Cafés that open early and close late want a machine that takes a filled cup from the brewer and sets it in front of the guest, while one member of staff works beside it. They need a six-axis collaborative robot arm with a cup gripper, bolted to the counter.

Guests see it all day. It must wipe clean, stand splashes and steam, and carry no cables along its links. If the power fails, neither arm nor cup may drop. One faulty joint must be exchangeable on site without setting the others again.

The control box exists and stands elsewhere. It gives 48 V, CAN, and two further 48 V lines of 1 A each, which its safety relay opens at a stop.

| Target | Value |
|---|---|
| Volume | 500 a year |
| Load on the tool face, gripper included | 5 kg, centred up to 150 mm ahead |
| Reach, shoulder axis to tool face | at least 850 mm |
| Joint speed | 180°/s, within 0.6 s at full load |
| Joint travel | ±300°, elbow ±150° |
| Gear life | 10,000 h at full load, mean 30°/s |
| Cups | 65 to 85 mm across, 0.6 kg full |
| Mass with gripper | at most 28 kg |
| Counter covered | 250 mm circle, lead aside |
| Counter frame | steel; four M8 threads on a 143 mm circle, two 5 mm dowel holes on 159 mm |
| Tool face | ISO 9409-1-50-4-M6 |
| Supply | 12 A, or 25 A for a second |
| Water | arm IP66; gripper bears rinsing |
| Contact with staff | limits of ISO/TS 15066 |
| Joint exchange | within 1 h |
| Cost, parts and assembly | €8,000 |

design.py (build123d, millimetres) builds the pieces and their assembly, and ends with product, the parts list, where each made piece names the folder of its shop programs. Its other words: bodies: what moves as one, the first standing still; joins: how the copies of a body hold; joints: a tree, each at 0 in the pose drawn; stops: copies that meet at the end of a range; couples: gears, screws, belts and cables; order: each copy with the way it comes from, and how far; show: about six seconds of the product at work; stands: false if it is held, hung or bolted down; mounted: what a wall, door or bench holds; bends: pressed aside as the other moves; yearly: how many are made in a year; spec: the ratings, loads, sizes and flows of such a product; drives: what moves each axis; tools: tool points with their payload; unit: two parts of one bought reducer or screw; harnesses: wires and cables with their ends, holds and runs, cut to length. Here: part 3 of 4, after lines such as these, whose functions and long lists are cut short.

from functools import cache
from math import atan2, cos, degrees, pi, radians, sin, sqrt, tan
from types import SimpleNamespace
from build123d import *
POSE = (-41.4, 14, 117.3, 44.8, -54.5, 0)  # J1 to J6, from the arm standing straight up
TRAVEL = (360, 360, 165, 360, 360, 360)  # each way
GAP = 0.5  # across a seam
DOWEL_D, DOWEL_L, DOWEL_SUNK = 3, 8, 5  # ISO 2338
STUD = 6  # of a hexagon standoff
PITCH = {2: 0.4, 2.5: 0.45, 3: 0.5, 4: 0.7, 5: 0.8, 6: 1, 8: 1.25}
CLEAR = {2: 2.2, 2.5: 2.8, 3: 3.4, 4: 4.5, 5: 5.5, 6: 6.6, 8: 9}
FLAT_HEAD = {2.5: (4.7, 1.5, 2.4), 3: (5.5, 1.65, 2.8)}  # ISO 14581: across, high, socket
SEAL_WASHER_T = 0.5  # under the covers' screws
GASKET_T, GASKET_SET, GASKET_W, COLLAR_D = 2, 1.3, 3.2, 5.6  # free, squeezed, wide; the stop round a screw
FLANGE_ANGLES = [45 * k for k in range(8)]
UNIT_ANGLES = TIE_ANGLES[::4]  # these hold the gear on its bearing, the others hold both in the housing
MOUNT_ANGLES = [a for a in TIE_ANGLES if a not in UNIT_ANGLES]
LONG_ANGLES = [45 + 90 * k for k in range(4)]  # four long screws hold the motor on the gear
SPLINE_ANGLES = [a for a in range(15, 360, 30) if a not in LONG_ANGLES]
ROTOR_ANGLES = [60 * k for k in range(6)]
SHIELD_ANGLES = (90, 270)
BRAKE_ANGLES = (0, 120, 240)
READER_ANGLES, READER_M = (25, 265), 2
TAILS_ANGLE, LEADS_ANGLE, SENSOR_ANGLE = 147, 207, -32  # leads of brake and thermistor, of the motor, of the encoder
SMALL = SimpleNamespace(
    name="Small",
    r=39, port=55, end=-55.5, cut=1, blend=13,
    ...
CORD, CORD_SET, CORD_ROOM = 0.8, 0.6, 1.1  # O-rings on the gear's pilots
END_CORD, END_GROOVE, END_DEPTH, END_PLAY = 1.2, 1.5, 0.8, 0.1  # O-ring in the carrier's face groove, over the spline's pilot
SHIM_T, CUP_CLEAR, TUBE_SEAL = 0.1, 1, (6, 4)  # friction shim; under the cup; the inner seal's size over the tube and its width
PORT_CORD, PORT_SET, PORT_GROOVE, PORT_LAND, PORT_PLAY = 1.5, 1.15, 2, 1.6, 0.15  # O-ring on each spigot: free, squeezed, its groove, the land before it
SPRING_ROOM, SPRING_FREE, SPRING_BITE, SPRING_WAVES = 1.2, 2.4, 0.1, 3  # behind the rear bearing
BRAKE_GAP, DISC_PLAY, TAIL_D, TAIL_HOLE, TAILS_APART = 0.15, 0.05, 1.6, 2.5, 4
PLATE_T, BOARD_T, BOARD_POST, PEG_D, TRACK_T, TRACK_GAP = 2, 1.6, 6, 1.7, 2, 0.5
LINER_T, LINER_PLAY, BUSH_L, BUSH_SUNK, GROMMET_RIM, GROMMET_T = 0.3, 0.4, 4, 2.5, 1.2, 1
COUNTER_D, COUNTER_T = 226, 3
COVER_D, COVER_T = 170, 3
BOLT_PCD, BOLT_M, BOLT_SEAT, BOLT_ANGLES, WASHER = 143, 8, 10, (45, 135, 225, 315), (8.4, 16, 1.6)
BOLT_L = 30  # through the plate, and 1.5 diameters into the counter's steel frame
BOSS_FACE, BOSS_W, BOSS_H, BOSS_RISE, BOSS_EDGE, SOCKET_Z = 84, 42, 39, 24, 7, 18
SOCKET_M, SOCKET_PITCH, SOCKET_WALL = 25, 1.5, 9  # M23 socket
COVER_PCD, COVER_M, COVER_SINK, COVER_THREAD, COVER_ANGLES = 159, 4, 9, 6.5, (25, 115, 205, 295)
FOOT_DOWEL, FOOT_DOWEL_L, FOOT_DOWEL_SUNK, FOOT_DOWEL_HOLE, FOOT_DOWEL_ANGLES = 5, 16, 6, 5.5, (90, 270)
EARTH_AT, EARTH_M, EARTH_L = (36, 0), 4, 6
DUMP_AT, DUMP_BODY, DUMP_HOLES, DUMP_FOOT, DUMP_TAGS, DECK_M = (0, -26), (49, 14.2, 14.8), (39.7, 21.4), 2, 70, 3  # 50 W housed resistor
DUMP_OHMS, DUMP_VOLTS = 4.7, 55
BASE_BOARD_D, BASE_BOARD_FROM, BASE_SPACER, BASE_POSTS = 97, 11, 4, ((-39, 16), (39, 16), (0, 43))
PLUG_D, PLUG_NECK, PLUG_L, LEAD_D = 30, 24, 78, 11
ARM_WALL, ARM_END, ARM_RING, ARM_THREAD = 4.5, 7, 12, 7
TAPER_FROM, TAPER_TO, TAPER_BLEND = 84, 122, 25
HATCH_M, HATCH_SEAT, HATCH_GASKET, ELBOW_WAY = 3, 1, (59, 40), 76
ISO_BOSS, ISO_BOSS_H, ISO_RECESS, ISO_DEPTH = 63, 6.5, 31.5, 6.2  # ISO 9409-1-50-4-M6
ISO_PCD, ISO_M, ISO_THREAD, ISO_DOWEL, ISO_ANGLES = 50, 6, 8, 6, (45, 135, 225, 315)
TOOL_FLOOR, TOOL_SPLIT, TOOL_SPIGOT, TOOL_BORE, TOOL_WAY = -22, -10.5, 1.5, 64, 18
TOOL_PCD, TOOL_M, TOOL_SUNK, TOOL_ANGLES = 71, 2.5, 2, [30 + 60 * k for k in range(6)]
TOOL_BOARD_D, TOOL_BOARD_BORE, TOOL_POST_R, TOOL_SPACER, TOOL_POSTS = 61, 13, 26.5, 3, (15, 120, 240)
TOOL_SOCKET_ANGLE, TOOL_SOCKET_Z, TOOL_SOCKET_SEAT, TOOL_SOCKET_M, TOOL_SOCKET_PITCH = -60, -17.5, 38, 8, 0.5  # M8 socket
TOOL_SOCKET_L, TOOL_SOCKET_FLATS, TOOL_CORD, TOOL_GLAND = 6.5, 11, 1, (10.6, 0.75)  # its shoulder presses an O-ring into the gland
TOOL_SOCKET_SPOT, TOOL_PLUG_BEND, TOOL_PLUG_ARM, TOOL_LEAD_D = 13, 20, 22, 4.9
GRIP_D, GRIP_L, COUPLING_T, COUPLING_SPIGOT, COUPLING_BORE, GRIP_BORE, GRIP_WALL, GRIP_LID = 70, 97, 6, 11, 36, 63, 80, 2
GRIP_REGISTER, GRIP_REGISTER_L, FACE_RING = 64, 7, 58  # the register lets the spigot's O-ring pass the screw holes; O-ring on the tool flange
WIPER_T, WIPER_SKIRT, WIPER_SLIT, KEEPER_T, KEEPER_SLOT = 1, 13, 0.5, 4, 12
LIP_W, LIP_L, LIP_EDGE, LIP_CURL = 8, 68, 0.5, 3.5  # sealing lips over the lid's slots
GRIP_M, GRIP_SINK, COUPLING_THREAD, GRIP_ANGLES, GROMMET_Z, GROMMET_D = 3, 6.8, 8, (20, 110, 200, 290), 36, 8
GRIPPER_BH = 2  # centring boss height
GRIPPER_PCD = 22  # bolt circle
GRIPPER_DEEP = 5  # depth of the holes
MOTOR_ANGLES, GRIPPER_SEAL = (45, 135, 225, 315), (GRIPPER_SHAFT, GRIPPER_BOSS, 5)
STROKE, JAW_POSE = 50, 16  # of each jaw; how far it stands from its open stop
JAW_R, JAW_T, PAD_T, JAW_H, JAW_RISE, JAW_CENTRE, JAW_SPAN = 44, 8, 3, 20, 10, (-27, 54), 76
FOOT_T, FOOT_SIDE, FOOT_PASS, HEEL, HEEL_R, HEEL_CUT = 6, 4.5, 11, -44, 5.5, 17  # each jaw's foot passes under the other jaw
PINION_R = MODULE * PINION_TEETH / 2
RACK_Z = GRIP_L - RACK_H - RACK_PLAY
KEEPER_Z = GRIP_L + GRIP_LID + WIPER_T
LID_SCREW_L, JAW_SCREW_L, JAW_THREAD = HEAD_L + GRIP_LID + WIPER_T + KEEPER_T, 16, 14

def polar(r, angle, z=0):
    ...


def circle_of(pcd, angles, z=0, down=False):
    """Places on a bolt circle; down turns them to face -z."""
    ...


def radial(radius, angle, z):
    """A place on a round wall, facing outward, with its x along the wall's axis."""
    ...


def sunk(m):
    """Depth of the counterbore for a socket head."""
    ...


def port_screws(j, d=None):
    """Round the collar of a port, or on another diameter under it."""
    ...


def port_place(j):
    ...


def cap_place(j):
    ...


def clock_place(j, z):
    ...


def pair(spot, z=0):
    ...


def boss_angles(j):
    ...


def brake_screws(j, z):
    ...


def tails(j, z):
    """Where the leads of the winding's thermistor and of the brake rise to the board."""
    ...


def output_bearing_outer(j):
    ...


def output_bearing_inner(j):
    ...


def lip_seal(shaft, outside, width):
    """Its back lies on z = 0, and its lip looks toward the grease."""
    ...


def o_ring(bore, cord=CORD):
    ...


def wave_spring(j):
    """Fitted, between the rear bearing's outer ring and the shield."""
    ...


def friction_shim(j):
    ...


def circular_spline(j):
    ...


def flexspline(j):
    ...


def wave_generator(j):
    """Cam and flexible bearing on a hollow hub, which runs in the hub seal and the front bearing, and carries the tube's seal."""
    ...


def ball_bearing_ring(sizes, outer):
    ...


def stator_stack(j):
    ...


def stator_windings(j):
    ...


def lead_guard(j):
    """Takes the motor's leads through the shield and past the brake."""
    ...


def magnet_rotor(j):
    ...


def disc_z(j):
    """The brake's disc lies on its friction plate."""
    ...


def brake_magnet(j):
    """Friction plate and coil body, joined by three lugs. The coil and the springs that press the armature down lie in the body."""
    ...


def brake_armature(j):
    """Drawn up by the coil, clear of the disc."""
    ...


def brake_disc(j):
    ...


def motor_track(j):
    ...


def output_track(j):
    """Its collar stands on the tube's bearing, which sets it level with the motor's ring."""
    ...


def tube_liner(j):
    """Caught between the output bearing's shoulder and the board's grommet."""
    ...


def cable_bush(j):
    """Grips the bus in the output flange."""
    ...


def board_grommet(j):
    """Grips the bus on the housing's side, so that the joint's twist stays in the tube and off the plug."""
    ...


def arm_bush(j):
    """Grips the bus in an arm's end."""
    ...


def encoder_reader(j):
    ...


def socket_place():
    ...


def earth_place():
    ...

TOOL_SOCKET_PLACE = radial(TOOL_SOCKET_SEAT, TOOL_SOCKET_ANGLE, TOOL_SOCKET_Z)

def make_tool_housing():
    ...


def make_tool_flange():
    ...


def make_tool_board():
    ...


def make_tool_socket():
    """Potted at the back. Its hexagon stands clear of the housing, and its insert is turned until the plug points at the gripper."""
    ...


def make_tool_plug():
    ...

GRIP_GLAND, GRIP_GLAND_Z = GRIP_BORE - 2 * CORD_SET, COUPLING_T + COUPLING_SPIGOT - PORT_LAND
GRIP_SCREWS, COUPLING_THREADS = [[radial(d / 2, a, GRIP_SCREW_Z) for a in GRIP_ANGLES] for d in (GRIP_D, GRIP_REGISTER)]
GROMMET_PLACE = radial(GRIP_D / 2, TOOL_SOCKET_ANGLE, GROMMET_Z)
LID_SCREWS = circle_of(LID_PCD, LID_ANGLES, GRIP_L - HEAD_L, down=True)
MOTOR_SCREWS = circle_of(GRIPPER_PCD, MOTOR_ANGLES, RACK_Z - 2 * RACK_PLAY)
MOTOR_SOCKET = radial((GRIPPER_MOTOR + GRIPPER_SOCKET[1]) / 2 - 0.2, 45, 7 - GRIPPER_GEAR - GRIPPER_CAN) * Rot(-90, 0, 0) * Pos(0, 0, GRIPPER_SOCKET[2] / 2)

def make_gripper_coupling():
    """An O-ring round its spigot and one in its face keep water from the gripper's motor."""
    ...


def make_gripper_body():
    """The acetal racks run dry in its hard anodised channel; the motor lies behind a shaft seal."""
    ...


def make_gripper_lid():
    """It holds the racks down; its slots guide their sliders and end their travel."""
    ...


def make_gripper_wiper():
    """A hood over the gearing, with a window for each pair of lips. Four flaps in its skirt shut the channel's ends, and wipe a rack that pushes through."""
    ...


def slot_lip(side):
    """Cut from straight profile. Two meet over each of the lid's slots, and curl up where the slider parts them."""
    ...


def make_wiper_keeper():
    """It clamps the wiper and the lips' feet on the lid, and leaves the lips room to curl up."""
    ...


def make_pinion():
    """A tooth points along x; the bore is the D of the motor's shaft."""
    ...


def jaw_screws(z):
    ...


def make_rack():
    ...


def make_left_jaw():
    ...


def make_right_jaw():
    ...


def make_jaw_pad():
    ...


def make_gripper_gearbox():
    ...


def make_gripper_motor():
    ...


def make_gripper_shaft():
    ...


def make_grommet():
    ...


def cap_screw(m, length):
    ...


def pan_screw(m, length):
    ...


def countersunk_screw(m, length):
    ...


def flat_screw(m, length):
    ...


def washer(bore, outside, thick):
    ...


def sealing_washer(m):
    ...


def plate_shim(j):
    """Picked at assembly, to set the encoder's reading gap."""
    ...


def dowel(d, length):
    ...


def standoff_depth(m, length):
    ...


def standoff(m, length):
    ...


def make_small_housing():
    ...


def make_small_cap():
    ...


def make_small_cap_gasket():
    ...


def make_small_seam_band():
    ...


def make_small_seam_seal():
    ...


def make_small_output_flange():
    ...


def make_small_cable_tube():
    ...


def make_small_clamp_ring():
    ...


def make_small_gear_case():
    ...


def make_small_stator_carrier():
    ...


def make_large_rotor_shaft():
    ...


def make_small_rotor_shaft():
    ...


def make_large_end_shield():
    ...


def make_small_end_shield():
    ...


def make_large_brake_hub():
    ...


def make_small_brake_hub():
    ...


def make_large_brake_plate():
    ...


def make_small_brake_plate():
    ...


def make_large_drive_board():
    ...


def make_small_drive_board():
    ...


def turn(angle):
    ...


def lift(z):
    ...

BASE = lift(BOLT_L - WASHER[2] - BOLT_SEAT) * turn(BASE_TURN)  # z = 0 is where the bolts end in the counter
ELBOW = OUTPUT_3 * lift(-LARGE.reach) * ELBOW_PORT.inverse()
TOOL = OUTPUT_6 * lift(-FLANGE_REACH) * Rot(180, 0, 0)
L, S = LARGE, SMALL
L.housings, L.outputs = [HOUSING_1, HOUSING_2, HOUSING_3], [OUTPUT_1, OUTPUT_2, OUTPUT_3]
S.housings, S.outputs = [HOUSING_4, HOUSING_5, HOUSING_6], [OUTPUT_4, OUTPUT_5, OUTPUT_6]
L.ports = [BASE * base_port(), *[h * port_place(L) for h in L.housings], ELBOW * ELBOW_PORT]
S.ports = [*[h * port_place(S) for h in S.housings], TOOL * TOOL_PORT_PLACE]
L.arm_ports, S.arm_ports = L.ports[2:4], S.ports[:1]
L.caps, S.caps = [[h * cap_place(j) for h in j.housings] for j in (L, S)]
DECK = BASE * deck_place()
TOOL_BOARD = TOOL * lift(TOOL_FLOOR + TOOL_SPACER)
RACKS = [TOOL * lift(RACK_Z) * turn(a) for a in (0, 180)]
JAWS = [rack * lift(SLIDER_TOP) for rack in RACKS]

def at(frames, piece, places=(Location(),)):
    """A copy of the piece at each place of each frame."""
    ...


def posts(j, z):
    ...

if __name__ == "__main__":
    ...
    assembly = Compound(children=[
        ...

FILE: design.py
        *at(L.housings, stator_windings(L)),  # Large motor windings
        *at(L.housings, magnet_rotor(L)),  # Large motor rotor
        *at(L.housings, make_large_rotor_shaft()),  # Large rotor shaft
        *at(L.housings, cap_screw(L.rotor_m, L.rotor_l), circle_of(L.rotor_pcd, ROTOR_ANGLES, L.z_shaft + L.rotor_grip)),  # Large rotor screw
        *at(L.housings, make_large_end_shield()),  # Large end shield
        *at(L.housings, cap_screw(L.shield_m, L.shield_l), circle_of(L.shield_pcd, SHIELD_ANGLES, L.z_back)),  # Large shield screw
        *at(L.housings, cap_screw(L.shield_m, L.long_l), circle_of(L.shield_pcd, LONG_ANGLES, L.z_back)),  # Large motor screw
        *at(L.housings, ball_bearing_ring(L.rear, outer=False), [lift(L.z_rear)]),  # Large rear bearing inner ring
        *at(L.housings, ball_bearing_ring(L.rear, outer=True), [lift(L.z_rear)]),  # Large rear bearing outer ring
        *at(L.housings, wave_spring(L)),  # Large wave spring
        *at(L.housings, lead_guard(L)),  # Large lead guard
        *at(L.outputs, ball_bearing_ring(L.steady, outer=False), [lift(L.z_steady)]),  # Large tube bearing inner ring
        *at(L.housings, ball_bearing_ring(L.steady, outer=True), [lift(L.z_steady)]),  # Large tube bearing outer ring
        *at(L.housings, make_large_brake_hub()),  # Large brake hub
        *at(L.housings, brake_magnet(L)),  # Large brake magnet
        *at(L.housings, brake_armature(L)),  # Large brake armature
        *at(L.housings, brake_disc(L)),  # Large brake disc
        *at(L.housings, cap_screw(L.brake_m, L.brake_l), brake_screws(L, L.z_back + L.brake_lug)),  # Large brake screw
        *at(L.housings, standoff(L.post_m, L.post), posts(L, L.z_back)),  # Large plate standoff
        *at(L.housings, washer(*plate_shim(L)), posts(L, L.z_plate - L.shim)),  # Large plate shim
        *at(L.housings, make_large_brake_plate(), [lift(L.z_plate)]),  # Large brake plate
        *at(L.housings, motor_track(L)),  # Large motor encoder ring
        *at(L.outputs, output_track(L)),  # Large output encoder ring
        *at(L.housings, encoder_reader(L)),  # Large encoder reader
        *at(L.housings, cap_screw(READER_M, 4), circle_of(2 * L.reader_r, READER_ANGLES, L.z_reader + BOARD_T)),  # Large reader screw
        *at(L.housings, standoff(L.post_m, BOARD_POST), posts(L, L.z_reader)),  # Large board standoff
        *at(L.housings, make_large_drive_board(), [lift(L.z_board)]),  # Large drive board
        *at(L.housings, pan_screw(L.post_m, 5), posts(L, L.z_board + BOARD_T)),  # Large board screw
        *at(L.housings, board_grommet(L), [lift(L.z_board + BOARD_T)]),  # Large board grommet
        *at(S.housings, make_small_housing()),  # Small housing
        *at(S.ports, make_small_seam_band()),  # Small seam band
        *at(S.ports, make_small_seam_seal()),  # Small seam seal
        *at(S.ports, dowel(DOWEL_D, DOWEL_L), [Pos(S.dowel_r, 0, DOWEL_SUNK - DOWEL_L - S.recess)]),  # Small port dowel
        *at(S.ports, flat_screw(S.port_m, S.port_l), port_screws(S)),  # Small port screw
        *at(S.ports, o_ring(S.gland_d, PORT_CORD), [lift(PORT_LAND + PORT_GROOVE / 2 - S.recess)]),  # Small port O-ring
        *at(S.housings, lip_seal(*S.joint_seal), [lift(S.end + S.joint_seal[2]) * Rot(180, 0, 0)]),  # Small joint seal
        *at(S.arm_ports, arm_bush(S)),  # Small arm bush
        *at(S.caps, make_small_cap()),  # Small cap
        *at(S.caps, make_small_cap_gasket(), [lift(-GASKET_SET)]),  # Small cap gasket
        *at(S.caps, standoff(S.cap_m, S.pillar), pair(S.high_screw, S.lug_foot)),  # Small cap pillar
        *at(S.caps, sealing_washer(S.cap_m), pair(S.high_screw, S.high_seat) + pair(S.low_screw, S.low_seat)),  # Small sealing washer
        *at(S.caps, pan_screw(S.cap_m, S.high_l), pair(S.high_screw, S.high_seat + SEAL_WASHER_T)),  # Small crown screw
        *at(S.caps, pan_screw(S.cap_m, S.low_l), pair(S.low_screw, S.low_seat + SEAL_WASHER_T)),  # Small rim screw
        *at(S.outputs, make_small_output_flange()),  # Small output flange
        *at(S.outputs, cap_screw(S.flange_m, S.flange_l), circle_of(S.flange_pcd, FLANGE_ANGLES, S.z_face + sunk(S.flange_m), True)),  # Small flange screw
        *at(S.outputs, make_small_cable_tube()),  # Small cable tube
        *at(S.outputs, tube_liner(S)),  # Small tube liner
        *at(S.outputs, cable_bush(S)),  # Small cable bush
        *at(S.outputs, output_bearing_inner(S)),  # Small output bearing inner ring
        *at(S.housings, output_bearing_outer(S)),  # Small output bearing outer ring

        *at(S.housings, dowel(DOWEL_D, DOWEL_L), [clock_place(S, S.z_case)]),  # Small drive dowel
        *at(S.housings, lip_seal(S.land_d, *S.lip_seal), [lift(S.z_seat)]),  # Small output seal
        *at(S.outputs, friction_shim(S)),  # Small friction shim
        *at(S.outputs, flexspline(S)),  # Small flexspline
        *at(S.outputs, make_small_clamp_ring()),  # Small clamp ring
        *at(S.outputs, cap_screw(S.boss_m, S.boss_l), circle_of(S.boss_pcd, boss_angles(S), S.z_boss + S.clamp_t)),  # Small flexspline screw
        *at(S.housings, circular_spline(S)),  # Small circular spline
        *at(S.housings, cap_screw(S.spline_m, S.spline_l), circle_of(S.spline_pcd, SPLINE_ANGLES, S.z_carrier)),  # Small spline screw
        *at(S.housings, wave_generator(S)),  # Small wave generator
        *at(S.housings, lip_seal(S.tube_d, *S.tube_seal), [lift(S.z_web + S.tube_seal[1]) * Rot(180, 0, 0)]),  # Small tube seal
        *at(S.housings, make_small_gear_case()),  # Small gear case
        *at(S.housings, o_ring(S.pilot_d), [lift(S.z_spline - CORD_SET / 2)]),  # Small O-ring
        *at(S.housings, o_ring(S.case_d), [lift(S.z_case + CORD_SET / 2)]),  # Small bearing O-ring
        *at(S.housings, o_ring(S.end_ring, END_CORD), [lift(S.z_carrier + S.pilot + (END_PLAY + END_DEPTH) / 2)]),  # Small motor O-ring
        *at(S.housings, cap_screw(S.tie_m, S.unit_l), circle_of(S.tie_pcd, UNIT_ANGLES, S.z_mount, True)),  # Small tie screw
        *at(S.housings, cap_screw(S.tie_m, S.mount_l), circle_of(S.tie_pcd, MOUNT_ANGLES, S.z_mount, True)),  # Small drive screw
        *at(S.housings, make_small_stator_carrier()),  # Small stator carrier
        *at(S.housings, lip_seal(*S.hub_seal), [lift(S.z_hub_seal + S.hub_seal[2]) * Rot(180, 0, 0)]),  # Small hub seal
        *at(S.housings, ball_bearing_ring(S.front, outer=False), [lift(S.z_front)]),  # Small front bearing inner ring
        *at(S.housings, ball_bearing_ring(S.front, outer=True), [lift(S.z_front)]),  # Small front bearing outer ring
        *at(S.housings, stator_stack(S)),  # Small motor stator
        *at(S.housings, stator_windings(S)),  # Small motor windings
        *at(S.housings, magnet_rotor(S)),  # Small motor rotor
        *at(S.housings, make_small_rotor_shaft()),  # Small rotor shaft
        *at(S.housings, cap_screw(S.rotor_m, S.rotor_l), circle_of(S.rotor_pcd, ROTOR_ANGLES, S.z_shaft + S.rotor_grip)),  # Small rotor screw
        *at(S.housings, make_small_end_shield()),  # Small end shield
        *at(S.housings, cap_screw(S.shield_m, S.shield_l), circle_of(S.shield_pcd, SHIELD_ANGLES, S.z_back)),  # Small shield screw
        *at(S.housings, cap_screw(S.shield_m, S.long_l), circle_of(S.shield_pcd, LONG_ANGLES, S.z_back)),  # Small motor screw
        *at(S.housings, ball_bearing_ring(S.rear, outer=False), [lift(S.z_rear)]),  # Small rear bearing inner ring
        *at(S.housings, ball_bearing_ring(S.rear, outer=True), [lift(S.z_rear)]),  # Small rear bearing outer ring
        *at(S.housings, wave_spring(S)),  # Small wave spring
        *at(S.housings, lead_guard(S)),  # Small lead guard
        *at(S.outputs, ball_bearing_ring(S.steady, outer=False), [lift(S.z_steady)]),  # Small tube bearing inner ring
        *at(S.housings, ball_bearing_ring(S.steady, outer=True), [lift(S.z_steady)]),  # Small tube bearing outer ring
        *at(S.housings, make_small_brake_hub()),  # Small brake hub
        *at(S.housings, brake_magnet(S)),  # Small brake magnet
        *at(S.housings, brake_armature(S)),  # Small brake armature
        *at(S.housings, brake_disc(S)),  # Small brake disc
        *at(S.housings, cap_screw(S.brake_m, S.brake_l), brake_screws(S, S.z_back + S.brake_lug)),  # Small brake screw
        *at(S.housings, standoff(S.post_m, S.post), posts(S, S.z_back)),  # Small plate standoff
        *at(S.housings, washer(*plate_shim(S)), posts(S, S.z_plate - S.shim)),  # Small plate shim
        *at(S.housings, make_small_brake_plate(), [lift(S.z_plate)]),  # Small brake plate
        *at(S.housings, motor_track(S)),  # Small motor encoder ring
        *at(S.outputs, output_track(S)),  # Small output encoder ring
        *at(S.housings, encoder_reader(S)),  # Small encoder reader
        *at(S.housings, cap_screw(READER_M, 4), circle_of(2 * S.reader_r, READER_ANGLES, S.z_reader + BOARD_T)),  # Small reader screw
        *at(S.housings, standoff(S.post_m, BOARD_POST), posts(S, S.z_reader)),  # Small board standoff
        *at(S.housings, make_small_drive_board(), [lift(S.z_board)]),  # Small drive board
        *at(S.housings, pan_screw(S.post_m, 5), posts(S, S.z_board + BOARD_T)),  # Small board screw
        *at(S.housings, board_grommet(S), [lift(S.z_board + BOARD_T)]),  # Small board grommet
        TOOL * make_tool_housing(),  # Tool housing-1
        TOOL * lift(TOOL_SPLIT - CORD_SET / 2) * o_ring(TOOL_BORE),  # Tool O-ring-1
        TOOL * make_tool_flange(),  # Tool flange-1
        *at([TOOL], cap_screw(TOOL_M, 8), circle_of(TOOL_PCD, TOOL_ANGLES, -ISO_BOSS_H - TOOL_SUNK)),  # Tool flange screw
        TOOL_BOARD * make_tool_board(),  # Tool board-1
        *at([TOOL], washer(CLEAR[TOOL_M], 5, TOOL_SPACER), circle_of(2 * TOOL_POST_R, TOOL_POSTS, TOOL_FLOOR)),  # Tool board spacer
        *at([TOOL_BOARD], pan_screw(TOOL_M, 8), circle_of(2 * TOOL_POST_R, TOOL_POSTS, BOARD_T)),  # Tool board screw
        TOOL * TOOL_SOCKET_PLACE * make_tool_socket(),  # Tool socket-1
        TOOL * TOOL_SOCKET_PLACE * lift(-TOOL_GLAND[1] / 2) * o_ring(TOOL_SOCKET_M, TOOL_CORD),  # Tool socket O-ring-1
        TOOL * TOOL_SOCKET_PLACE * make_tool_plug(),  # Tool plug-1
        TOOL * make_gripper_coupling(),  # Gripper coupling-1
        TOOL * lift(GRIP_GLAND_Z - CORD_ROOM / 2) * o_ring(GRIP_GLAND),  # Coupling O-ring-1
        TOOL * lift((END_DEPTH + END_PLAY) / 2) * o_ring(FACE_RING, END_CORD),  # Face O-ring-1
        TOOL * Pos(ISO_PCD / 2, 0, -ISO_DOWEL) * dowel(ISO_DOWEL, 16),  # Coupling dowel-1
        *at([TOOL], cap_screw(ISO_M, 12), circle_of(ISO_PCD, ISO_ANGLES, COUPLING_T)),  # Coupling screw
        TOOL * make_gripper_body(),  # Gripper body-1
        *at([TOOL], countersunk_screw(GRIP_M, 10), GRIP_SCREWS),  # Gripper body screw
        TOOL * GROMMET_PLACE * make_grommet(),  # Grommet-1
        TOOL * lift(GRIP_WALL) * make_gripper_gearbox(),  # Gripper gearbox-1
        TOOL * lift(GRIP_WALL) * make_gripper_motor(),  # Gripper motor-1
        TOOL * lift(GRIP_WALL) * make_gripper_shaft(),  # Gripper motor shaft-1
        *at([TOOL], countersunk_screw(GRIP_M, 12), MOTOR_SCREWS),  # Gripper motor screw
        TOOL * lift(GRIP_WALL + GRIPPER_BH) * lip_seal(*GRIPPER_SEAL),  # Gripper shaft seal-1
        TOOL * lift(RACK_Z + GAP) * make_pinion(),  # Pinion-1
        *at(RACKS, make_rack()),  # Rack
        TOOL * lift(GRIP_L) * make_gripper_lid(),  # Gripper lid-1
        TOOL * lift(GRIP_L + GRIP_LID) * make_gripper_wiper(),  # Gripper wiper-1
        *at(RACKS, slot_lip(1), [lift(GRIP_L + GRIP_LID - RACK_Z)]),  # Outer lip
        *at(RACKS, slot_lip(-1), [lift(GRIP_L + GRIP_LID - RACK_Z)]),  # Inner lip
        TOOL * lift(KEEPER_Z) * make_wiper_keeper(),  # Wiper keeper-1
        *at([TOOL], cap_screw(GRIP_M, LID_SCREW_L), LID_SCREWS),  # Gripper lid screw
        JAWS[0] * make_left_jaw(),  # Left jaw-1
        JAWS[1] * make_right_jaw(),  # Right jaw-1
        *at([JAWS[0] * Pos(JAW_RISE, 0, 0), JAWS[1] * Pos(-JAW_RISE, 0, 0)], make_jaw_pad()),  # Jaw pad
        *at(JAWS, countersunk_screw(GRIP_M, JAW_SCREW_L), jaw_screws(FOOT_T)),  # Jaw screw
    ])


# ================================================================ the product
YEARLY = 500
CAST = "aluminium A356"  # solution treated and aged to T6 by the foundry
BAR, STEEL = "aluminium 6061-T6", "alloy steel 42CrMo4"
FOAM = "foam"  # closed-cell EPDM
WHITE_PAINT, WHITE_PLASTIC, GREY, BLACK = "#f1f1ef paint", "#f1f1ef plastic", "#b0b0ab", "#1d1d20 anodised"
AXES = ("J1 base", "J2 shoulder", "J3 elbow", "J4 wrist 1", "J5 wrist 2", "J6 tool roll")
LINKS = ("base", "shoulder", "upper arm", "forearm", "wrist 1", "wrist 2", "tool")
SPEED, PAYLOAD = 180, 5
LIP = f"sealing lip profile {LIP_W} x {WIPER_T}, food-grade silicone, self-adhesive foot, cut to {LIP_L}"
GRIP_RATIO = radians(PINION_R)  # mm a degree
JAW_RANGE = [-JAW_POSE, STROKE - JAW_POSE]


def point(frame, *xyz):
    return [round(v, 4) for v in (frame * Pos(*xyz)).position]


def way(frame, *xyz):
    return [round(v, 7) for v in (frame * Pos(*xyz)).position - frame.position]


def named(piece, count, first=1):
    return [f"{piece}-{first + k}" for k in range(count)]


def made(name, material, finish, **more):
    return {name: {"folder": name.lower().replace(" ", "_"), "material": material, "finish": finish, **more}}


def bought(name, what, material=None, finish=None, **more):
    return {name: {"bought": what, **({"material": material, "finish": finish or material} if material else {}), **more}}


def screws(name, m, length, standard="ISO4762", **more):
    return {name: {"bought": f"{standard} M{m}x{length}", **more}}


def threads(places, m, depth, male=False, pitch=None):
    return [{"male": male, "d": m, "pitch": pitch or PITCH[m], "from": point(p, 0, 0, 0), "to": point(p, 0, 0, -depth)} for p in places]


def standoffs(name, m, length):
    both = threads([Location()], m, STUD, male=True) + threads([lift(length)], m, standoff_depth(m, length))
    return bought(name, f"hexagon standoff male-female M{m}x{length}", "brass", threads=both)


def sealing_washers(name, m):
    return bought(name, f"plastic sealing washer {m} x {2 * m:g} x {SEAL_WASHER_T}", "PA6", "white plastic")


def joint_pieces(j):
    n, g = j.name, j.grams
    # Gear set, motor winding, output bearing, brake and encoder are their suppliers' variants for this joint
    gear = f"strain wave reducer component set, cup, {j.series} size {j.gear}, {j.ratio}:1, {j.gear_nm} N m mean load ({j.gear_life_nm} at 2000 rpm), hollow hub"
    motor = f"frameless servo motor {j.stator_d} x {j.stack}, 48 V {j.motor_amps} A {j.motor_nm} N m {j.motor_rpm} rpm, with winding thermistor"
    roller = f"crossed roller bearing with flange and mounting holes {j.tube_d} x {j.bearing_d} x {j.bearing_w}, rollers on {j.race_d}, {j.static_kn} kN static, tilt {j.tilt_nm} N m"
    thin, steady = ["thin section ball bearing {} x {} x {}".format(*sizes) for sizes in (j.front, j.steady)]
    brake = f"thin spring-applied brake {j.brake_d} x {j.brake_h}, {j.brake_nm} N m, 48 V {j.brake_watts} W, for a square hub {j.hub_flats}"
    spring = "wave spring washer {} x {} x {}, {} waves, {} free, {} N at {}".format(*j.spring, j.spring_t, SPRING_WAVES, SPRING_FREE, j.preload, SPRING_ROOM)
    inner = threads(circle_of(j.flange_pcd, FLANGE_ANGLES, j.z_bearing, True), j.flange_m, j.race_thread)
    inner += threads(circle_of(j.boss_pcd, boss_angles(j), j.z_cup), j.boss_m, j.race_thread)
    return {
        **made(f"{n} housing", CAST, WHITE_PAINT),
        **made(f"{n} seam band", "rubber EPDM", f"{GREY} plastic"),
        **made(f"{n} seam seal", "rubber NBR", "black rubber"),
        **made(f"{n} cap", "PC-ABS", WHITE_PLASTIC),
        **made(f"{n} cap gasket", FOAM, "black rubber"),
        **made(f"{n} output flange", "aluminium 7075-T6", "#6f7073 anodised"),
        **made(f"{n} cable tube", STEEL, "steel"),
        **made(f"{n} clamp ring", STEEL, "steel"),
        **made(f"{n} gear case", BAR, "aluminium"),
        **made(f"{n} stator carrier", BAR, "aluminium"),
        **made(f"{n} rotor shaft", STEEL, "steel"),
        **made(f"{n} end shield", BAR, "aluminium"),
        **made(f"{n} brake hub", STEEL, "steel"),
        **made(f"{n} brake plate", "steel DC01", "zinc steel"),
        **made(f"{n} drive board", "FR4", "green plastic"),
        **bought(f"{n} port dowel", f"ISO2338 {DOWEL_D}x{DOWEL_L}"),
        **bought(f"{n} port screw", f"hexalobular countersunk screw ISO 14581 M{j.port_m}x{j.port_l}, A4-80", "stainless steel",
                 threads=threads([lift(-FLAT_HEAD[j.port_m][1])], j.port_m, j.port_l - FLAT_HEAD[j.port_m][1], male=True)),
        **bought(f"{n} port O-ring", f"ORING {j.gland_d}x{PORT_CORD}"),
        **bought(f"{n} joint seal", "shaft seal {} x {} x {}".format(*j.joint_seal), "rubber NBR", "black rubber"),
        **standoffs(f"{n} cap pillar", j.cap_m, j.pillar),
        **sealing_washers(f"{n} sealing washer", j.cap_m),
        **screws(f"{n} crown screw", j.cap_m, j.high_l, "ISO7045", finish="stainless steel"),
        **screws(f"{n} rim screw", j.cap_m, j.low_l, "ISO7045", finish="stainless steel"),
        **screws(f"{n} flange screw", j.flange_m, j.flange_l),
        **bought(f"{n} tube liner", f"PTFE sleeving {j.tube_bore - LINER_PLAY:g} x {LINER_T}", "PTFE", "white plastic"),
        **bought(f"{n} cable bush", f"slit cable insert {j.bush_d} x {j.bundle_d} x {BUSH_L}", "rubber NBR", "black rubber"),
        **bought(f"{n} board grommet", f"slit rubber grommet {j.bundle_d} x {j.board_bore} x {BOARD_T}", "rubber NBR", "black rubber"),
        **bought(f"{n} arm bush", f"slit cable insert {j.arm_seat} x {L.bundle_d} x {BUSH_L}", "rubber NBR", "black rubber"),
        **bought(f"{n} output bearing inner ring", roller, "steel", grams=g["inner"], threads=inner),
        **bought(f"{n} output bearing outer ring", roller, "steel", grams=g["outer"]),
        **bought(f"{n} drive dowel", f"ISO2338 {DOWEL_D}x{DOWEL_L}"),
        **bought(f"{n} output seal", "shaft seal {} x {} x {}".format(j.land_d, *j.lip_seal), "rubber NBR", "black rubber"),
        **bought(f"{n} friction shim", f"diamond-coated friction shim {j.bore} x {j.boss_d} x {SHIM_T}", "steel"),
        **bought(f"{n} flexspline", gear, "steel", grams=g["flexspline"]),
        **screws(f"{n} flexspline screw", j.boss_m, j.boss_l),
        **bought(f"{n} circular spline", gear, "steel", grams=g["spline"]),
        **screws(f"{n} spline screw", j.spline_m, j.spline_l),
        **bought(f"{n} wave generator", gear, "steel", grams=g["generator"],
                 threads=threads(circle_of(j.rotor_pcd, ROTOR_ANGLES, j.z_shaft), j.rotor_m, j.rotor_grip)),
        **bought(f"{n} O-ring", f"ORING {j.pilot_d}x{CORD}"),
        **bought(f"{n} bearing O-ring", f"ORING {j.case_d}x{CORD}"),
        **bought(f"{n} motor O-ring", f"ORING {j.end_ring:g}x{END_CORD}"),
        **bought(f"{n} tube seal", "shaft seal {} x {} x {}".format(j.tube_d, *j.tube_seal), "rubber NBR", "black rubber"),
        **screws(f"{n} tie screw", j.tie_m, j.unit_l),
        **screws(f"{n} drive screw", j.tie_m, j.mount_l),
        **bought(f"{n} hub seal", "shaft seal {} x {} x {}".format(*j.hub_seal), "rubber NBR", "black rubber"),
        **bought(f"{n} front bearing inner ring", thin, "steel"),
        **bought(f"{n} front bearing outer ring", thin, "steel"),
        **bought(f"{n} motor stator", motor, "steel", "dark grey paint", grams=g["stack"]),
        **bought(f"{n} motor windings", motor, "copper", grams=g["windings"]),
        **bought(f"{n} motor rotor", motor, "steel", grams=g["rotor"]),
        **screws(f"{n} rotor screw", j.rotor_m, j.rotor_l),
        **screws(f"{n} shield screw", j.shield_m, j.shield_l),
        **screws(f"{n} motor screw", j.shield_m, j.long_l),
        **bought(f"{n} rear bearing inner ring", f"BEARING {j.rear_name}"),
        **bought(f"{n} rear bearing outer ring", f"BEARING {j.rear_name}"),
        **bought(f"{n} wave spring", spring, "spring steel", "steel", flexible=True),
        **bought(f"{n} lead guard", f"spacer sleeve {j.guard_d - 1} x {j.guard_d} x {j.z_plate - j.z_rim:g}", "PA6", "white plastic"),
        **bought(f"{n} tube bearing inner ring", steady, "steel"),
        **bought(f"{n} tube bearing outer ring", steady, "steel"),
        **standoffs(f"{n} plate standoff", j.post_m, j.post),
        **bought(f"{n} plate shim", "shim washer {:g} x {:g} x {:g}".format(*plate_shim(j)), "steel"),
        **bought(f"{n} brake magnet", brake, "steel", "zinc steel", grams=g["magnet"]),
        **bought(f"{n} brake armature", brake, "steel", grams=g["armature"]),
        **bought(f"{n} brake disc", brake, "phenolic laminate", "dark grey plastic", grams=g["disc"]),
        **screws(f"{n} brake screw", j.brake_m, j.brake_l),
        **bought(f"{n} motor encoder ring", f"axial magnetic encoder ring {j.track_d} x {j.window_d - 2}", "steel", "dark grey plastic"),
        **bought(f"{n} output encoder ring", f"axial magnetic absolute encoder ring {j.tube_d} x {j.track_d - 3}", "steel", "dark grey plastic"),
        **bought(f"{n} encoder reader", f"two-track magnetic encoder readhead {2 * j.reader_r + 5}, 19 bits, 3.3 V, with lead",
                 "FR4", "blue plastic", grams=g["reader"]),
        **screws(f"{n} reader screw", READER_M, 4),
        **standoffs(f"{n} board standoff", j.post_m, BOARD_POST),
        **screws(f"{n} board screw", j.post_m, 5, "ISO7045"),
    }


class Drive:
    """One of the six joints: its frames, its links and the names of its copies."""

    ON_OUTPUT = ("output flange", "flange screw", "cable tube", "tube liner", "cable bush", "output bearing inner ring", "friction shim", "flexspline",
                 "clamp ring", "flexspline screw", "output encoder ring", "tube bearing inner ring")
    ON_ROTOR = ("wave generator", "tube seal", "front bearing inner ring", "motor rotor", "rotor shaft", "rotor screw", "rear bearing inner ring", "brake hub",
                "brake disc", "motor encoder ring", "tube bearing outer ring")
    IN_HOUSING = ("housing", "cap", "cap gasket", "cap pillar", "sealing washer", "crown screw", "rim screw", "output bearing outer ring", "output seal",
                  "circular spline", "spline screw", "gear case", "O-ring", "motor O-ring", "tie screw", "drive screw", "stator carrier", "hub seal",
                  "front bearing outer ring", "motor stator", "motor windings", "end shield", "shield screw", "motor screw", "rear bearing outer ring",
                  "plate standoff", "brake plate", "brake magnet", "encoder reader", "reader screw", "board standoff", "drive board", "board screw",
                  "drive dowel", "wave spring", "lead guard", "plate shim", "board grommet", "brake screw", "bearing O-ring", "joint seal")

    def __init__(self, k):
        self.k, self.axis, self.short, self.j = k, AXES[k], f"J{k + 1}", (L, S)[k // 3]
        self.housing = self.j.housings[k % 3]
        self.sense = 1 if k < 2 else -1  # J1 and J2 stand on their outputs, and their housings move
        self.output_link, self.housing_link = LINKS[k:k + 2][::self.sense]
        self.rotor, self.brake, self.module = f"{self.short} rotor", f"{self.short} brake", f"{self.short} module"
        circles = {"flange screw": FLANGE_ANGLES, "flexspline screw": boss_angles(self.j), "tie screw": UNIT_ANGLES, "drive screw": MOUNT_ANGLES,
                   "spline screw": SPLINE_ANGLES, "motor screw": LONG_ANGLES, "rotor screw": ROTOR_ANGLES, "shield screw": SHIELD_ANGLES,
                   "brake screw": BRAKE_ANGLES, "reader screw": READER_ANGLES,
                   **dict.fromkeys(("plate standoff", "plate shim", "board standoff", "board screw"), self.j.post_angles)}
        self.counts = {"cap pillar": 2, "crown screw": 2, "rim screw": 2, "sealing washer": 4, **{p: len(a) for p, a in circles.items()}}

    def all(self, *pieces):
        return [copy for p in pieces for count in [self.counts.get(p, 1)] for copy in named(f"{self.j.name} {p}", count, self.k % 3 * count + 1)]

    def __getitem__(self, piece):
        return self.all(piece)[0]

    def joins(self):
        pairs = [
            ("cable tube", "output bearing inner ring", "glue"), ("motor stator", "stator carrier", "glue"), ("motor rotor", "rotor shaft", "glue"),
            ("front bearing outer ring", "stator carrier", "glue"), ("tube bearing outer ring", "brake hub", "glue"), ("motor encoder ring", "brake hub", "glue"),
            ("output encoder ring", "cable tube", "glue"), ("lead guard", "end shield", "glue"), ("drive dowel", "gear case", "press"),
            ("brake hub", "rotor shaft", "press"), ("cable bush", "output flange", "press"), ("board grommet", "drive board", "press"),
            # Seals and bearings are drawn at their nominal sizes, without the interference of their own tolerances
            ("output seal", "output bearing outer ring", "press"), ("hub seal", "stator carrier", "press"), ("tube seal", "wave generator", "press"),
            ("joint seal", "housing", "press"), ("front bearing inner ring", "wave generator", "press"), ("rear bearing inner ring", "rotor shaft", "press")]
        return [[self[a], self[b], how] for a, b, how in pairs]

    def joints(self):
        line = {"at": point(self.housing, 0, 0, self.j.z_cup), "axis": way(self.housing, 0, 0, 1 if self.k in (0, 3, 4, 5) else -1)}
        limits = [round(side * TRAVEL[self.k] - POSE[self.k], 1) for side in (-1, 1)]
        return [{"name": self.axis, "type": "hinge", "on": LINKS[self.k], "moves": LINKS[self.k + 1], **line, "range": limits},
                {"name": self.rotor, "type": "hinge", "on": self.housing_link, "moves": self.rotor, **line},
                {"name": self.brake, "type": "slide", "on": self.housing_link, "moves": self.brake, "at": point(self.housing, 0, 0, disc_z(self.j)),
                 "axis": way(self.housing, 0, 0, -1), "range": [0, BRAKE_GAP], "holds_by": self.all("brake magnet", "brake armature")}]

    def steps(self):
        """The joint is built, wired, run in and calibrated as a module. In service its band is rolled aside, the screws under it come out,
        and its bus is unplugged under the neighbour's cap; no drive is opened."""
        up = lambda *copies: put(copies, self.housing, 1, 130)
        down = lambda *copies: put(copies, self.housing, -1, 130)
        a, n = self.all, self.short
        stacked = lambda *pieces: [up(*a(p)) for p in pieces]
        return [
            dressed(self["output flange"]),
            group(f"{n} case", a("gear case"), *stacked("drive dowel")),
            group(f"{n} cam", a("wave generator"), down(*a("tube seal"))),
            group(f"{n} rotor", a("rotor shaft"), *stacked("motor rotor")),
            group(f"{n} shield", a("end shield"), *stacked("lead guard"), down(*a("wave spring"))),
            group(f"{n} hub", a("brake hub"), up(*a("tube bearing outer ring", "tube bearing inner ring"))),
            group(f"{n} motor", a("stator carrier"), down(*a("hub seal")), down(*a("motor O-ring")), up(*a("front bearing outer ring", "front bearing inner ring")),
                  up(*a("motor stator", "motor windings")), down(f"@{n} cam"), up(f"@{n} rotor"), *stacked("rotor screw"),
                  up(*a("rear bearing outer ring", "rear bearing inner ring")), up(f"@{n} shield"), *stacked("shield screw"), up(f"@{n} hub"),
                  up(*a("brake magnet", "brake armature", "brake disc")),
                  *stacked("brake screw", "motor encoder ring", "plate standoff", "plate shim", "brake plate", "board standoff")),
            group(f"{n} drive", a("output bearing outer ring", "output bearing inner ring"), down(*a("output seal")),
                  *stacked("cable tube", "friction shim", "flexspline", "clamp ring", "flexspline screw", "bearing O-ring"), up(f"@{n} case"), down(*a("tie screw")),
                  *stacked("O-ring", "circular spline", "spline screw"), up(f"@{n} motor"),
                  *stacked("motor screw", "output encoder ring", "encoder reader", "reader screw", "tube liner", "drive board", "board screw")),
            # The bus is threaded through the open tube; grommet and bush are then slipped round it and pressed home.
            group(self.module, a("housing"), put([f"@{n} drive"], self.housing, -1, 150), down(*a("drive screw")), down(*a("joint seal")),
                  down(f"@dressed {self['output flange']}"), down(*a("flange screw")), put(a("cap pillar"), self.housing * cap_place(self.j), 1, 30),
                  put(a("board grommet"), self.housing, 1, 10), put(a("cable bush"), self.housing, -1, 20))]

    def closing(self):
        top = self.housing * cap_place(self.j)
        return [put(self.all(p), top, 1, 70) for p in ("cap gasket", "cap", "sealing washer", "crown screw", "rim screw")]


def put(copies, frame, side, travel):
    return {"put": list(copies), "from": way(frame, 0, 0, side), "travel": travel}


def group(name, first, *steps):
    return {"group": name, "steps": [{"put": list(first)}, *steps]}


DRIVES = J1, J2, J3, J4, J5, J6 = [Drive(k) for k in range(6)]

# The nine seams: size and number, the piece with the port, the piece with the spigot, and their link.
SEAMS = [SimpleNamespace(j=j, place=j.ports[n - 1], port=port, spigot=male, link=link, seal=f"{j.name} seam seal-{n}", band=f"{j.name} seam band-{n}",
                         dowel=f"{j.name} port dowel-{n}", ring=f"{j.name} port O-ring-{n}", screws=named(f"{j.name} port screw", j.port_n, (n - 1) * j.port_n + 1))
         for j, n, port, male, link in (
             (L, 1, "Base-1", J1["output flange"], "base"),
             (L, 2, J1["housing"], J2["output flange"], "shoulder"),
             (L, 3, J2["housing"], "Upper arm-1", "upper arm"),
             (L, 4, J3["housing"], "Upper arm-1", "upper arm"),
             (L, 5, "Forearm-1", J3["output flange"], "forearm"),
             (S, 1, J4["housing"], "Forearm-1", "forearm"),
             (S, 2, J5["housing"], J4["output flange"], "wrist 1"),
             (S, 3, J6["housing"], J5["output flange"], "wrist 2"),
             (S, 4, "Tool housing-1", J6["output flange"], "tool"))]
ARM_BUSHES = {J2: ("Large arm bush-1", "Upper arm-1"), J3: ("Large arm bush-2", "Upper arm-1"), J4: ("Small arm bush-1", "Forearm-1")}


def dressed(piece):
    """An output flange or an arm, with the O-rings, dowels and bushes of its spigots."""
    steps = [put([copy], s.place, -1, 30) for s in SEAMS if s.spigot == piece for copy in (s.ring, s.dowel)]
    steps += [put([bush], d.housing * port_place(d.j), -1, 30) for d, (bush, arm) in ARM_BUSHES.items() if arm == piece]
    return group(f"dressed {piece}", [piece], *steps)


def coupled(seam, module, side):
    """A module is pushed home and screwed from outside; seal and band are stretched open and let into their groove over the screws."""
    return [put([module], seam.place, side, 40), *[put([copy], seam.place * seat, 1, 15) for copy, seat in zip(seam.screws, port_screws(seam.j))],
            *[{"put": [ring], "in_place": "opened"} for ring in (seam.seal, seam.band)]]


FINGERS = {1: "Left jaw-1", 2: "Right jaw-1"}
GEAR_MOTOR = "planetary gear motor 28 mm, 24 V, 45 rpm, 0.6 N m, with encoder, spring-applied brake and built-in RS-485 controller"
OWN = {"upper arm": ["Upper arm-1", *named("Large arm bush", 2)],
       "forearm": ["Forearm-1", "Small arm bush-1", "Elbow cover-1", "Elbow gasket-1", *named("Elbow sealing washer", 4), *named("Elbow cover screw", 4)],
       "tool": ["Tool housing-1", "Tool O-ring-1", "Tool flange-1", *named("Tool flange screw", 6), "Tool board-1", *named("Tool board spacer", 3), *named("Tool board screw", 3),
                "Tool socket-1", "Tool socket O-ring-1", "Tool plug-1", "Gripper coupling-1", "Coupling O-ring-1", "Face O-ring-1", "Coupling dowel-1",
                *named("Coupling screw", 4), "Gripper body-1",
                *named("Gripper body screw", 4), "Grommet-1", "Gripper gearbox-1", "Gripper motor-1", *named("Gripper motor screw", 4), "Gripper lid-1",
                *named("Gripper lid screw", 4), "Gripper shaft seal-1", "Gripper wiper-1", *named("Outer lip", 2), *named("Inner lip", 2), "Wiper keeper-1"]}


def link(name):
    copies = OWN.get(name, []) + [c for s in SEAMS if s.link == name for c in (s.seal, s.band, s.ring, s.dowel, *s.screws)]
    copies += [c for d in DRIVES if d.output_link == name for c in d.all(*d.ON_OUTPUT)]
    return copies + [c for d in DRIVES if d.housing_link == name for c in d.all(*d.IN_HOUSING)]


# ================================================================ wiring
# 48 V comes from the control box through the M23 socket. The box's electronic fuse passes 12 A without end and 25 A for a second.
# Two more 48 V lines, each fused at 1 A, come through the two channels of the box's safety relay, and nothing in the arm can feed them:
# STO is the only supply of the six gate drivers (0.1 A), and BRK the only supply of the six brake coils (0.8 A to lift, 0.4 A to hold).
# At a stop the drives slow the arm; then the relay opens both, which takes away all torque and sets all brakes whatever the controllers do.
# The base board lives on the bus itself. From 55 V it switches the dump resistor on: 640 W, against 50 J of motion and 400 W from a sinking arm,
# also with the box's fuse open or the lead out. The resistor has a slow 5 A fuse of its own.
# The bus has three fine wires a pole, which bear the joints' twist, the CAN pair, STO and BRK. It runs from board to board: base, J1 to J6, tool.
# J1 is a board's connector toward the tube, J2 that toward the port. Each small board has a 3 A slow fuse for its own drive and, beside it,
# a 6 A one for the thinner wires of the wrist; each brake has 0.25 A, the tool board 1 A.
# Each drive board makes 3.3 V (controller, CAN, encoder, 0.1 A). Its bridge drives the motor on J3 (15 A large, 2.2 A small; twice and three times that
# for a second), its switch the brake on J4 (0.17 or 0.1 A, held at half), and it reads both encoder tracks on J5 and the winding's thermistor on J6.
# The tool board makes 24 V. The M8 socket gives it out, limited to 0.8 A, with RS-485, two inputs and two outputs, all protected.
BUS = (*[("+48V", "red")] * 3, *[("GND", "black")] * 3, ("CANH", "yellow"), ("CANL", "green"), ("STO", "orange"), ("BRK", "violet"))
SIGNAL_AMPS = {"CANH": 0.05, "CANL": 0.05, "STO": 0.1, "BRK": 0.4}
SUPPLY = {"+48V": (1, "red"), "PE": (2, "green-yellow"), "GND": (3, "black"), **{net: (k, f"{colour} 0.34 mm2") for k, (net, colour) in enumerate(BUS[6:], 5)}}
GRIPPER_WIRES = (("RS485_A", "white", 0.05), ("RS485_B", "brown", 0.05), ("IN1", "green", 0.01), ("IN0", "yellow", 0.01),
                 ("TOOL_24V", "grey", 0.5), ("OUT1", "pink", 0.02), ("OUT0", "blue", 0.02), ("GND", "red", 0.5))
BOX_AMPS, TOOL_AMPS, DUMP_AMPS = 12, 0.5, 3.3
ENCODER = (("+3V3", "red"), ("GND", "black"), ("SCK", "yellow"), ("MISO", "green"), ("CS1", "blue"), ("CS2", "white"))


def on_board(d, ref, **more):
    return {"board": d["drive board"], "ref": ref, **more}


def lead(copy, place, pitch, by="lead"):
    """Wires that leave along the z of a place, side by side along its y."""
    return {"on": copy, "by": by, "at": point(place, 0, 0, 0), "out": way(place, 0, 0, 1), "row": way(place, 0, 1, 0), "pitch": pitch}


def drive_leads(d):
    j, h = d.j, d.housing
    sources = (
        ("motor", "J3", lead(d["motor windings"], h * Pos(polar(j.leads_r, LEADS_ANGLE, j.z_plate)), j.leads_d / 2),
         [(net, f"AWG{j.gauge} {colour} PTFE", j.drive_amps) for net, colour in zip("UVW", ("red", "white", "black"))]),
        ("brake", "J4", lead(d["brake magnet"], h * tails(j, j.z_plate)[1], TAIL_D / 2),
         [(net, f"AWG30 {colour} PTFE", round(j.brake_watts / 48, 2)) for net, colour in (("COIL", "red"), ("BRAKE", "blue"))]),
        ("encoder", "J5", lead(d["encoder reader"], h * radial(j.reader_r, SENSOR_ANGLE, j.z_reader + BOARD_T + 0.8), 0.8),
         [(net, f"AWG32 {colour} PTFE", 0.03) for net, colour in ENCODER]),
        ("thermistor", "J6", lead(d["motor windings"], h * tails(j, j.z_plate)[0], TAIL_D / 2),
         [("WINDING", "AWG30 white PTFE", 0.001), ("GND", "AWG30 black PTFE", 0.001)]))
    over = j.z_board + BOARD_T + GAP
    notches = {"motor": Pos(polar(j.leads_r - 1.5, LEADS_ANGLE, over)), **dict(zip(("thermistor", "brake"), tails(j, over)))}
    return [{"name": f"{d.short} {name} lead", "after": d["drive board"], "ends": {"unit": unit, "board": on_board(d, ref, fitted_in_place=name == "motor")},
             "runs": [["unit", length, *([point(h * notches[name], 0, 0, 0)] if name in notches else []), "board"]],
             "wires": [[net, f"unit.{k}", f"board.{k}", wire, amps] for k, (net, wire, amps) in enumerate(wires, 1)]}
            for (name, ref, unit, wires), length in zip(sources, j.leads)]


def port_bush(d):
    return {"by": ARM_BUSHES[d][0], "at": point(d.housing, d.j.port - d.j.recess + BUSH_L / 2, 0, 0), "along": way(d.housing, 1, 0, 0)}


def tube_holds(d):
    """The bus is gripped at both ends of the tube, once it has been threaded."""
    grips = (("bush", "cable bush", d.j.z_bush + BUSH_L / 2), ("grommet", "board grommet", d.j.z_board + BOARD_T / 2))
    return {name: {"by": d[piece], "at": point(d.housing, 0, 0, z), "along": way(d.housing, 0, 0, 1), "after": d[piece]} for name, piece, z in grips}


def up_the_tube(d):
    """Loose turns, which take up the joint's twist: at a full turn, 2240 degrees a metre in the large joints and 3360 in the wrist."""
    j, quarters = d.j, 14
    rise = (j.z_board - j.z_tube - 16) / quarters
    return ["bush", j.twist, *[point(d.housing, *polar((j.tube_bore - j.bundle_d) / 2 - 0.7, 90 * k, j.z_tube + 4 + rise * k)) for k in range(quarters + 1)], "grommet"]


def down_the_port(d):
    """From the board's edge, down between the drive and the neighbour's spigot, and into its bush."""
    j = d.j
    x = (j.unit_d / 2 + j.port - j.recess) / 2
    return [point(d.housing, *p) for p in ((x - j.floor - 2, 0, j.z_board - 4), (x - 1, 0, j.z_back + 4), (x, 0, j.bush_d / 2 + 2))]


def bus(name, after, ends, holds, runs, gauge, amps, plus="+48V", poles=len(BUS)):
    wires = [[plus if net == "+48V" else net, f"in.{k}", f"out.{k}",
              *((f"AWG26 {colour} flex" + " twisted pair" * ("CAN" in net), SIGNAL_AMPS[net]) if net in SIGNAL_AMPS else (f"AWG{gauge} {colour} flex", round(amps / 3, 2)))]
             for k, (net, colour) in enumerate(BUS[:poles], 1)]
    return {"name": name, "after": after, "ends": dict(zip(("in", "out"), ends)), "holds": holds, "runs": runs, "wires": wires}


def wrist_amps(drives):
    return drives * S.drive_amps + TOOL_AMPS


def tube_side(d):
    return on_board(d, "J1", fitted_in_place=True, after=d["board grommet"], keyed="its wires reach no other connector")


def port_side(d):
    """Plugged in once the neighbour is screwed on."""
    return on_board(d, "J2", after=next(s.band for s in SEAMS if s.port == d["housing"]), keyed="its wires reach no other connector")

def base_harnesses():
    socket, earth = BASE * socket_place() * lift(-SOCKET_WALL - 1) * Rot(180, 0, 0), BASE * earth_place()
    board = lambda ref, **more: {"board": "Base board-1", "ref": ref, **more}
    tags = [DECK * Pos(DUMP_AT[0] + side * (DUMP_TAGS / 2 - 1.5), DUMP_AT[1], DUMP_BODY[2] / 2 + 1.5) for side in (1, -1)]
    pin = lambda net: f"socket.{SUPPLY[net][0]}"
    return [
        {"name": "Socket leads", "after": "Earth screw-1",
         "ends": {"socket": lead("Base socket-1", socket, 2.5, "solder"), "power": board("J1"), "signals": board("J3"),
                  "earth": {"on": "Base-1", "by": f"ring M{EARTH_M}", "at": point(earth, 0, 0, 0), "out": way(earth, -1, 0, 0), "row": way(earth, 0, 0, 1)}},
         "runs": [["socket", 70, "power"], ["socket", 70, "signals"], ["socket", 85, "earth"]],
         "wires": [["+48V", pin("+48V"), "power.2", "AWG16 red silicone", BOX_AMPS], ["GND", pin("GND"), "power.1", "AWG16 black silicone", BOX_AMPS],
                   ["PE", pin("PE"), "earth.1", "AWG16 green-yellow silicone"],
                   *[[net, pin(net), f"signals.{k}", f"AWG24 {colour}" + " twisted pair" * ("CAN" in net), SIGNAL_AMPS[net]]
                     for k, (net, colour) in enumerate(BUS[6:], 1)]]},
        {"name": "Dump leads", "after": "Earth screw-1",
         "ends": {"board": board("J4"), **{name: lead("Dump resistor-1", tag, 2, "solder") for name, tag in zip(("near", "far"), tags)}},
         "runs": [["board", 95, "near"], ["board", 60, "far"]],
         "wires": [["DUMP_FEED", "board.1", "near.1", "AWG18 red silicone", DUMP_AMPS], ["DUMP", "board.2", "far.1", "AWG18 white silicone", DUMP_AMPS]]},
        bus("Base bus", J1["cap pillar"], [board("J2", after=SEAMS[0].band), tube_side(J1)], tube_holds(J1),
            [["in", 56, "bush"], up_the_tube(J1), ["grommet", 22, "out"]], 22, BOX_AMPS)]


SUPPLY_PLUG = BASE * socket_place() * lift(PLUG_L)
GRIPPER_PLUG = TOOL * TOOL_SOCKET_PLACE * lift(TOOL_PLUG_BEND) * Rot(0, 90, 0) * lift(TOOL_PLUG_ARM)
HARNESSES = [
    *[harness for d in DRIVES for harness in drive_leads(d)],
    *base_harnesses(),
    bus("Shoulder bus", J2["cap pillar"], [port_side(J1), tube_side(J2)], tube_holds(J2),
        [["in", 61, *down_the_port(J1), "bush"], up_the_tube(J2), ["grommet", 22, "out"]], 22, BOX_AMPS),
    bus("Upper arm bus", "Large arm bush-2", [port_side(J2), port_side(J3)], {"lower": port_bush(J2), "upper": port_bush(J3)},
        [["in", 61, *down_the_port(J2), "lower"], {"via": ["lower", 315, "upper"], "cover": "twisted"}, ["upper", 61, *down_the_port(J3)[::-1], "out"]], 22, BOX_AMPS),
    bus("Forearm bus", J3["cap pillar"], [tube_side(J3), port_side(J4)],
        {**tube_holds(J3), "wrist": {**port_bush(J4), "after": "@dressed Forearm-1"},
         "wall": {"by": "tape", "on": "Forearm-1", "at": point(ELBOW, TAPER_TO + 30, 0, SMALL.r - ARM_WALL - L.bundle_d / 2 - 0.2), "along": way(ELBOW, 1, 0, 0),
                  "after": "@dressed Forearm-1"}},
        [["in", 22, "grommet"], up_the_tube(J3), {"via": ["bush", 180, "wall", 202, "wrist"], "cover": "twisted"},
         ["wrist", 46, *down_the_port(J4)[::-1], "out"]], 22, wrist_amps(3), "+48V>VIN"),
    *[bus(f"Wrist {k} bus", a["cap pillar"], [tube_side(a), port_side(b)], tube_holds(a),
          [["in", 17, "grommet"], up_the_tube(a), ["bush", 51, *down_the_port(b)[::-1], "out"]], 26, wrist_amps(3 - k), "VOUT>VIN") for k, a, b in ((1, J4, J5), (2, J5, J6))],
    bus("Tool bus", J6["cap pillar"], [tube_side(J6), {"board": "Tool board-1", "ref": "J1", "after": "Tool board screw-1"}], tube_holds(J6),
        [["in", 17, "grommet"], up_the_tube(J6), ["bush", 26, point(TOOL_BOARD, 0, 0, 0), "out"]], 26, wrist_amps(0), "VOUT>VIN", poles=8),
    {"name": "Tool socket leads", "after": "Tool board screw-1",
     "ends": {"socket": lead("Tool socket-1", TOOL * TOOL_SOCKET_PLACE * Pos(1.5, 0, -TOOL_SOCKET_L) * Rot(180, 0, 0), 0.9),
              "board": {"board": "Tool board-1", "ref": "J2", "fitted_in_place": True}},
     "runs": [["socket", 22, "board"]],
     "wires": [[net, f"socket.{k}", f"board.{k}", f"AWG28 {colour} PTFE", amps] for k, (net, colour, amps) in enumerate(GRIPPER_WIRES, 1)]},
    {"name": "Gripper lead", "after": "Gripper motor screw-1",
     "ends": {"plug": {"on": "Tool socket-1", "drawn": "Tool plug-1", "by": "M8 8", "at": point(GRIPPER_PLUG, 0, 0, 0), "out": way(GRIPPER_PLUG, 0, 0, 1),
                       "after": "Tool plug-1"},
              "jacket": {"by": "strip", "at": point(TOOL * GROMMET_PLACE, 0, 0, -8), "along": way(TOOL * GROMMET_PLACE, 0, 0, 1), "body": "tool"},
              "motor": {**lead("Gripper motor-1", TOOL * lift(GRIP_WALL) * MOTOR_SOCKET * turn(90), 1.25, "JST GH 8"), "fitted_in_place": True}},
     "holds": {"grommet": {"by": "Grommet-1", "at": point(TOOL * GROMMET_PLACE, 0, 0, -2), "along": way(TOOL * GROMMET_PLACE, 0, 0, 1)}},
     "runs": [["plug", 46, "grommet", 6, "jacket", 38, "motor"]],
     "cables": [{"kind": "8x0.14 sensor cable", "d": TOOL_LEAD_D, "from": "plug", "to": "jacket",
                 "cores": [[net, str(k), str(k), colour, amps] for k, (net, colour, amps) in enumerate(GRIPPER_WIRES, 1)]}],
     "wires": [[net, f"jacket.{k}", f"motor.{k}", f"0.14 mm2 {colour}", amps] for k, (net, colour, amps) in enumerate(GRIPPER_WIRES, 1)]},
    {"name": "Supply lead",
     "ends": {"plug": {"on": "Base socket-1", "drawn": "Base plug-1", "by": "M23 8", "at": point(SUPPLY_PLUG, 0, 0, 0), "out": way(SUPPLY_PLUG, 0, 0, 1)},
              "box": {"by": "open", "at": point(BASE, BOSS_FACE + PLUG_L + 135, 0, LEAD_D / 2 - COVER_T - COUNTER_T + GAP), "out": way(SUPPLY_PLUG, 0, 0, -1)}},
     "runs": [["plug", 138, "box"]],
     "cables": [{"kind": "7x1.5 screened hybrid robot cable", "d": LEAD_D, "from": "plug", "to": "box",
                 "cores": [[net, str(pin), str(pin), colour, SIGNAL_AMPS.get(net, BOX_AMPS * (net != "PE"))] for net, (pin, colour) in SUPPLY.items()]}]},
]

product = {
    "name": "Six-axis barista cobot with cup gripper",
    "yearly": YEARLY,
    "pieces": {
        **made("Base", CAST, WHITE_PAINT),
        **made("Base cover", "aluminium 5052-H32", "aluminium"),
        **made("Counter plate", "mild steel S235", "#242426 paint"),
        **bought("Base socket", "M23 panel socket, 4 + 4 poles, 28 A, with seal", "zinc", "black paint", grams=45,
                 threads=threads([Location()], SOCKET_M, SOCKET_WALL + 1, True, SOCKET_PITCH)),
        **bought("Base plug", "M23 cable plug with latch, 4 + 4 poles, 28 A", "PA6-GF30", "black plastic", grams=70),
        **screws("Earth screw", EARTH_M, EARTH_L),
        **made("Base board", "FR4", "green plastic"),
        **bought("Base board spacer", f"spacer sleeve {CLEAR[DECK_M]} x 6 x {BASE_SPACER}", "PA6", "white plastic"),
        **screws("Base board screw", DECK_M, 12, "ISO7045"),
        **bought("Dump resistor", f"aluminium-housed wirewound resistor {DUMP_OHMS} ohm 50 W, 1250 J in a pulse", "aluminium", "#c9a13b anodised", grams=32),
        **screws("Dump resistor screw", DECK_M, 8),
        **screws("Base cover screw", COVER_M, 8, "ISO10642"),
        **bought("Foot dowel", f"ISO2338 {FOOT_DOWEL}x{FOOT_DOWEL_L}"),
        **bought("Foot washer", f"ISO7089 M{BOLT_M}"),
        **screws("Foot bolt", BOLT_M, BOLT_L, finish="steel"),
        **made("Upper arm", CAST, WHITE_PAINT),
        **made("Forearm", CAST, WHITE_PAINT),
        **made("Elbow cover", "PC-ABS", WHITE_PLASTIC),
        **made("Elbow gasket", FOAM, "black rubber"),
        **sealing_washers("Elbow sealing washer", HATCH_M),
        **screws("Elbow cover screw", HATCH_M, 8, "ISO7045", finish="stainless steel"),
        **joint_pieces(L),
        **joint_pieces(S),
        **made("Tool housing", BAR, "#6f7073 anodised"),
        **bought("Tool O-ring", f"ORING {TOOL_BORE}x{CORD}"),
        **made("Tool flange", BAR, "#6f7073 anodised"),
        **screws("Tool flange screw", TOOL_M, 8),
        **made("Tool board", "FR4", "green plastic"),
        **bought("Tool board spacer", f"spacer sleeve {CLEAR[TOOL_M]} x 5 x {TOOL_SPACER}", "PA6", "white plastic"),
        **screws("Tool board screw", TOOL_M, 8, "ISO7045"),
        **bought("Tool socket", "M8 panel socket, 8 poles, IP67, potted, with turnable insert and leads", "brass", "chrome", grams=5,
                 threads=threads([Location()], TOOL_SOCKET_M, TOOL_SOCKET_L, True, TOOL_SOCKET_PITCH) + threads([lift(7)], TOOL_SOCKET_M, 6, False, 1)),
        **bought("Tool socket O-ring", f"ORING {TOOL_SOCKET_M}x{TOOL_CORD}"),
        **bought("Tool plug", "M8 angled plug, 8 poles, moulded on its lead", "TPU", "black plastic", grams=8, threads=threads([lift(7)], TOOL_SOCKET_M, 6, True, 1)),
        **made("Gripper coupling", BAR, BLACK),
        **bought("Coupling O-ring", f"ORING {GRIP_GLAND:g}x{CORD}"),
        **bought("Face O-ring", f"ORING {FACE_RING}x{END_CORD}"),
        **bought("Coupling dowel", f"ISO2338 {ISO_DOWEL}x16"),
        **screws("Coupling screw", ISO_M, 12),
        **made("Gripper body", BAR, BLACK),
        **screws("Gripper body screw", GRIP_M, 10, "ISO10642", finish="blackened steel"),
        **bought("Grommet", f"rubber grommet {TOOL_LEAD_D} x {GROMMET_D} x 4", "rubber", "black rubber"),
        **bought("Gripper gearbox", GEAR_MOTOR, "steel and zinc", "steel", grams=85.8, threads=threads(circle_of(GRIPPER_PCD, MOTOR_ANGLES), GRIP_M, GRIPPER_DEEP)),
        **bought("Gripper motor", GEAR_MOTOR, "zinc steel", grams=85),
        **bought("Gripper motor shaft", GEAR_MOTOR, "steel C45", "steel", grams=5.3),
        **screws("Gripper motor screw", GRIP_M, 12, "ISO10642", finish="stainless steel"),
        **bought("Gripper shaft seal", "shaft seal {} x {} x {}".format(*GRIPPER_SEAL), "rubber NBR", "black rubber"),
        **made("Pinion", "stainless steel 303", "stainless steel"),
        **made("Rack", "acetal (POM)", "black plastic"),
        **made("Gripper lid", BAR, BLACK),
        **made("Gripper wiper", "silicone", "black rubber", flexible=True),
        **bought("Outer lip", LIP, "silicone", "black rubber"),
        **bought("Inner lip", LIP, "silicone", "black rubber"),
        **made("Wiper keeper", BAR, BLACK),
        **screws("Gripper lid screw", GRIP_M, LID_SCREW_L, finish="blackened steel"),
        **made("Left jaw", BAR, "#2c2c30 anodised"),
        **made("Right jaw", BAR, "#2c2c30 anodised"),
        **made("Jaw pad", "rubber EPDM", "black rubber"),
        **screws("Jaw screw", GRIP_M, JAW_SCREW_L, "ISO10642", finish="stainless steel"),
    },
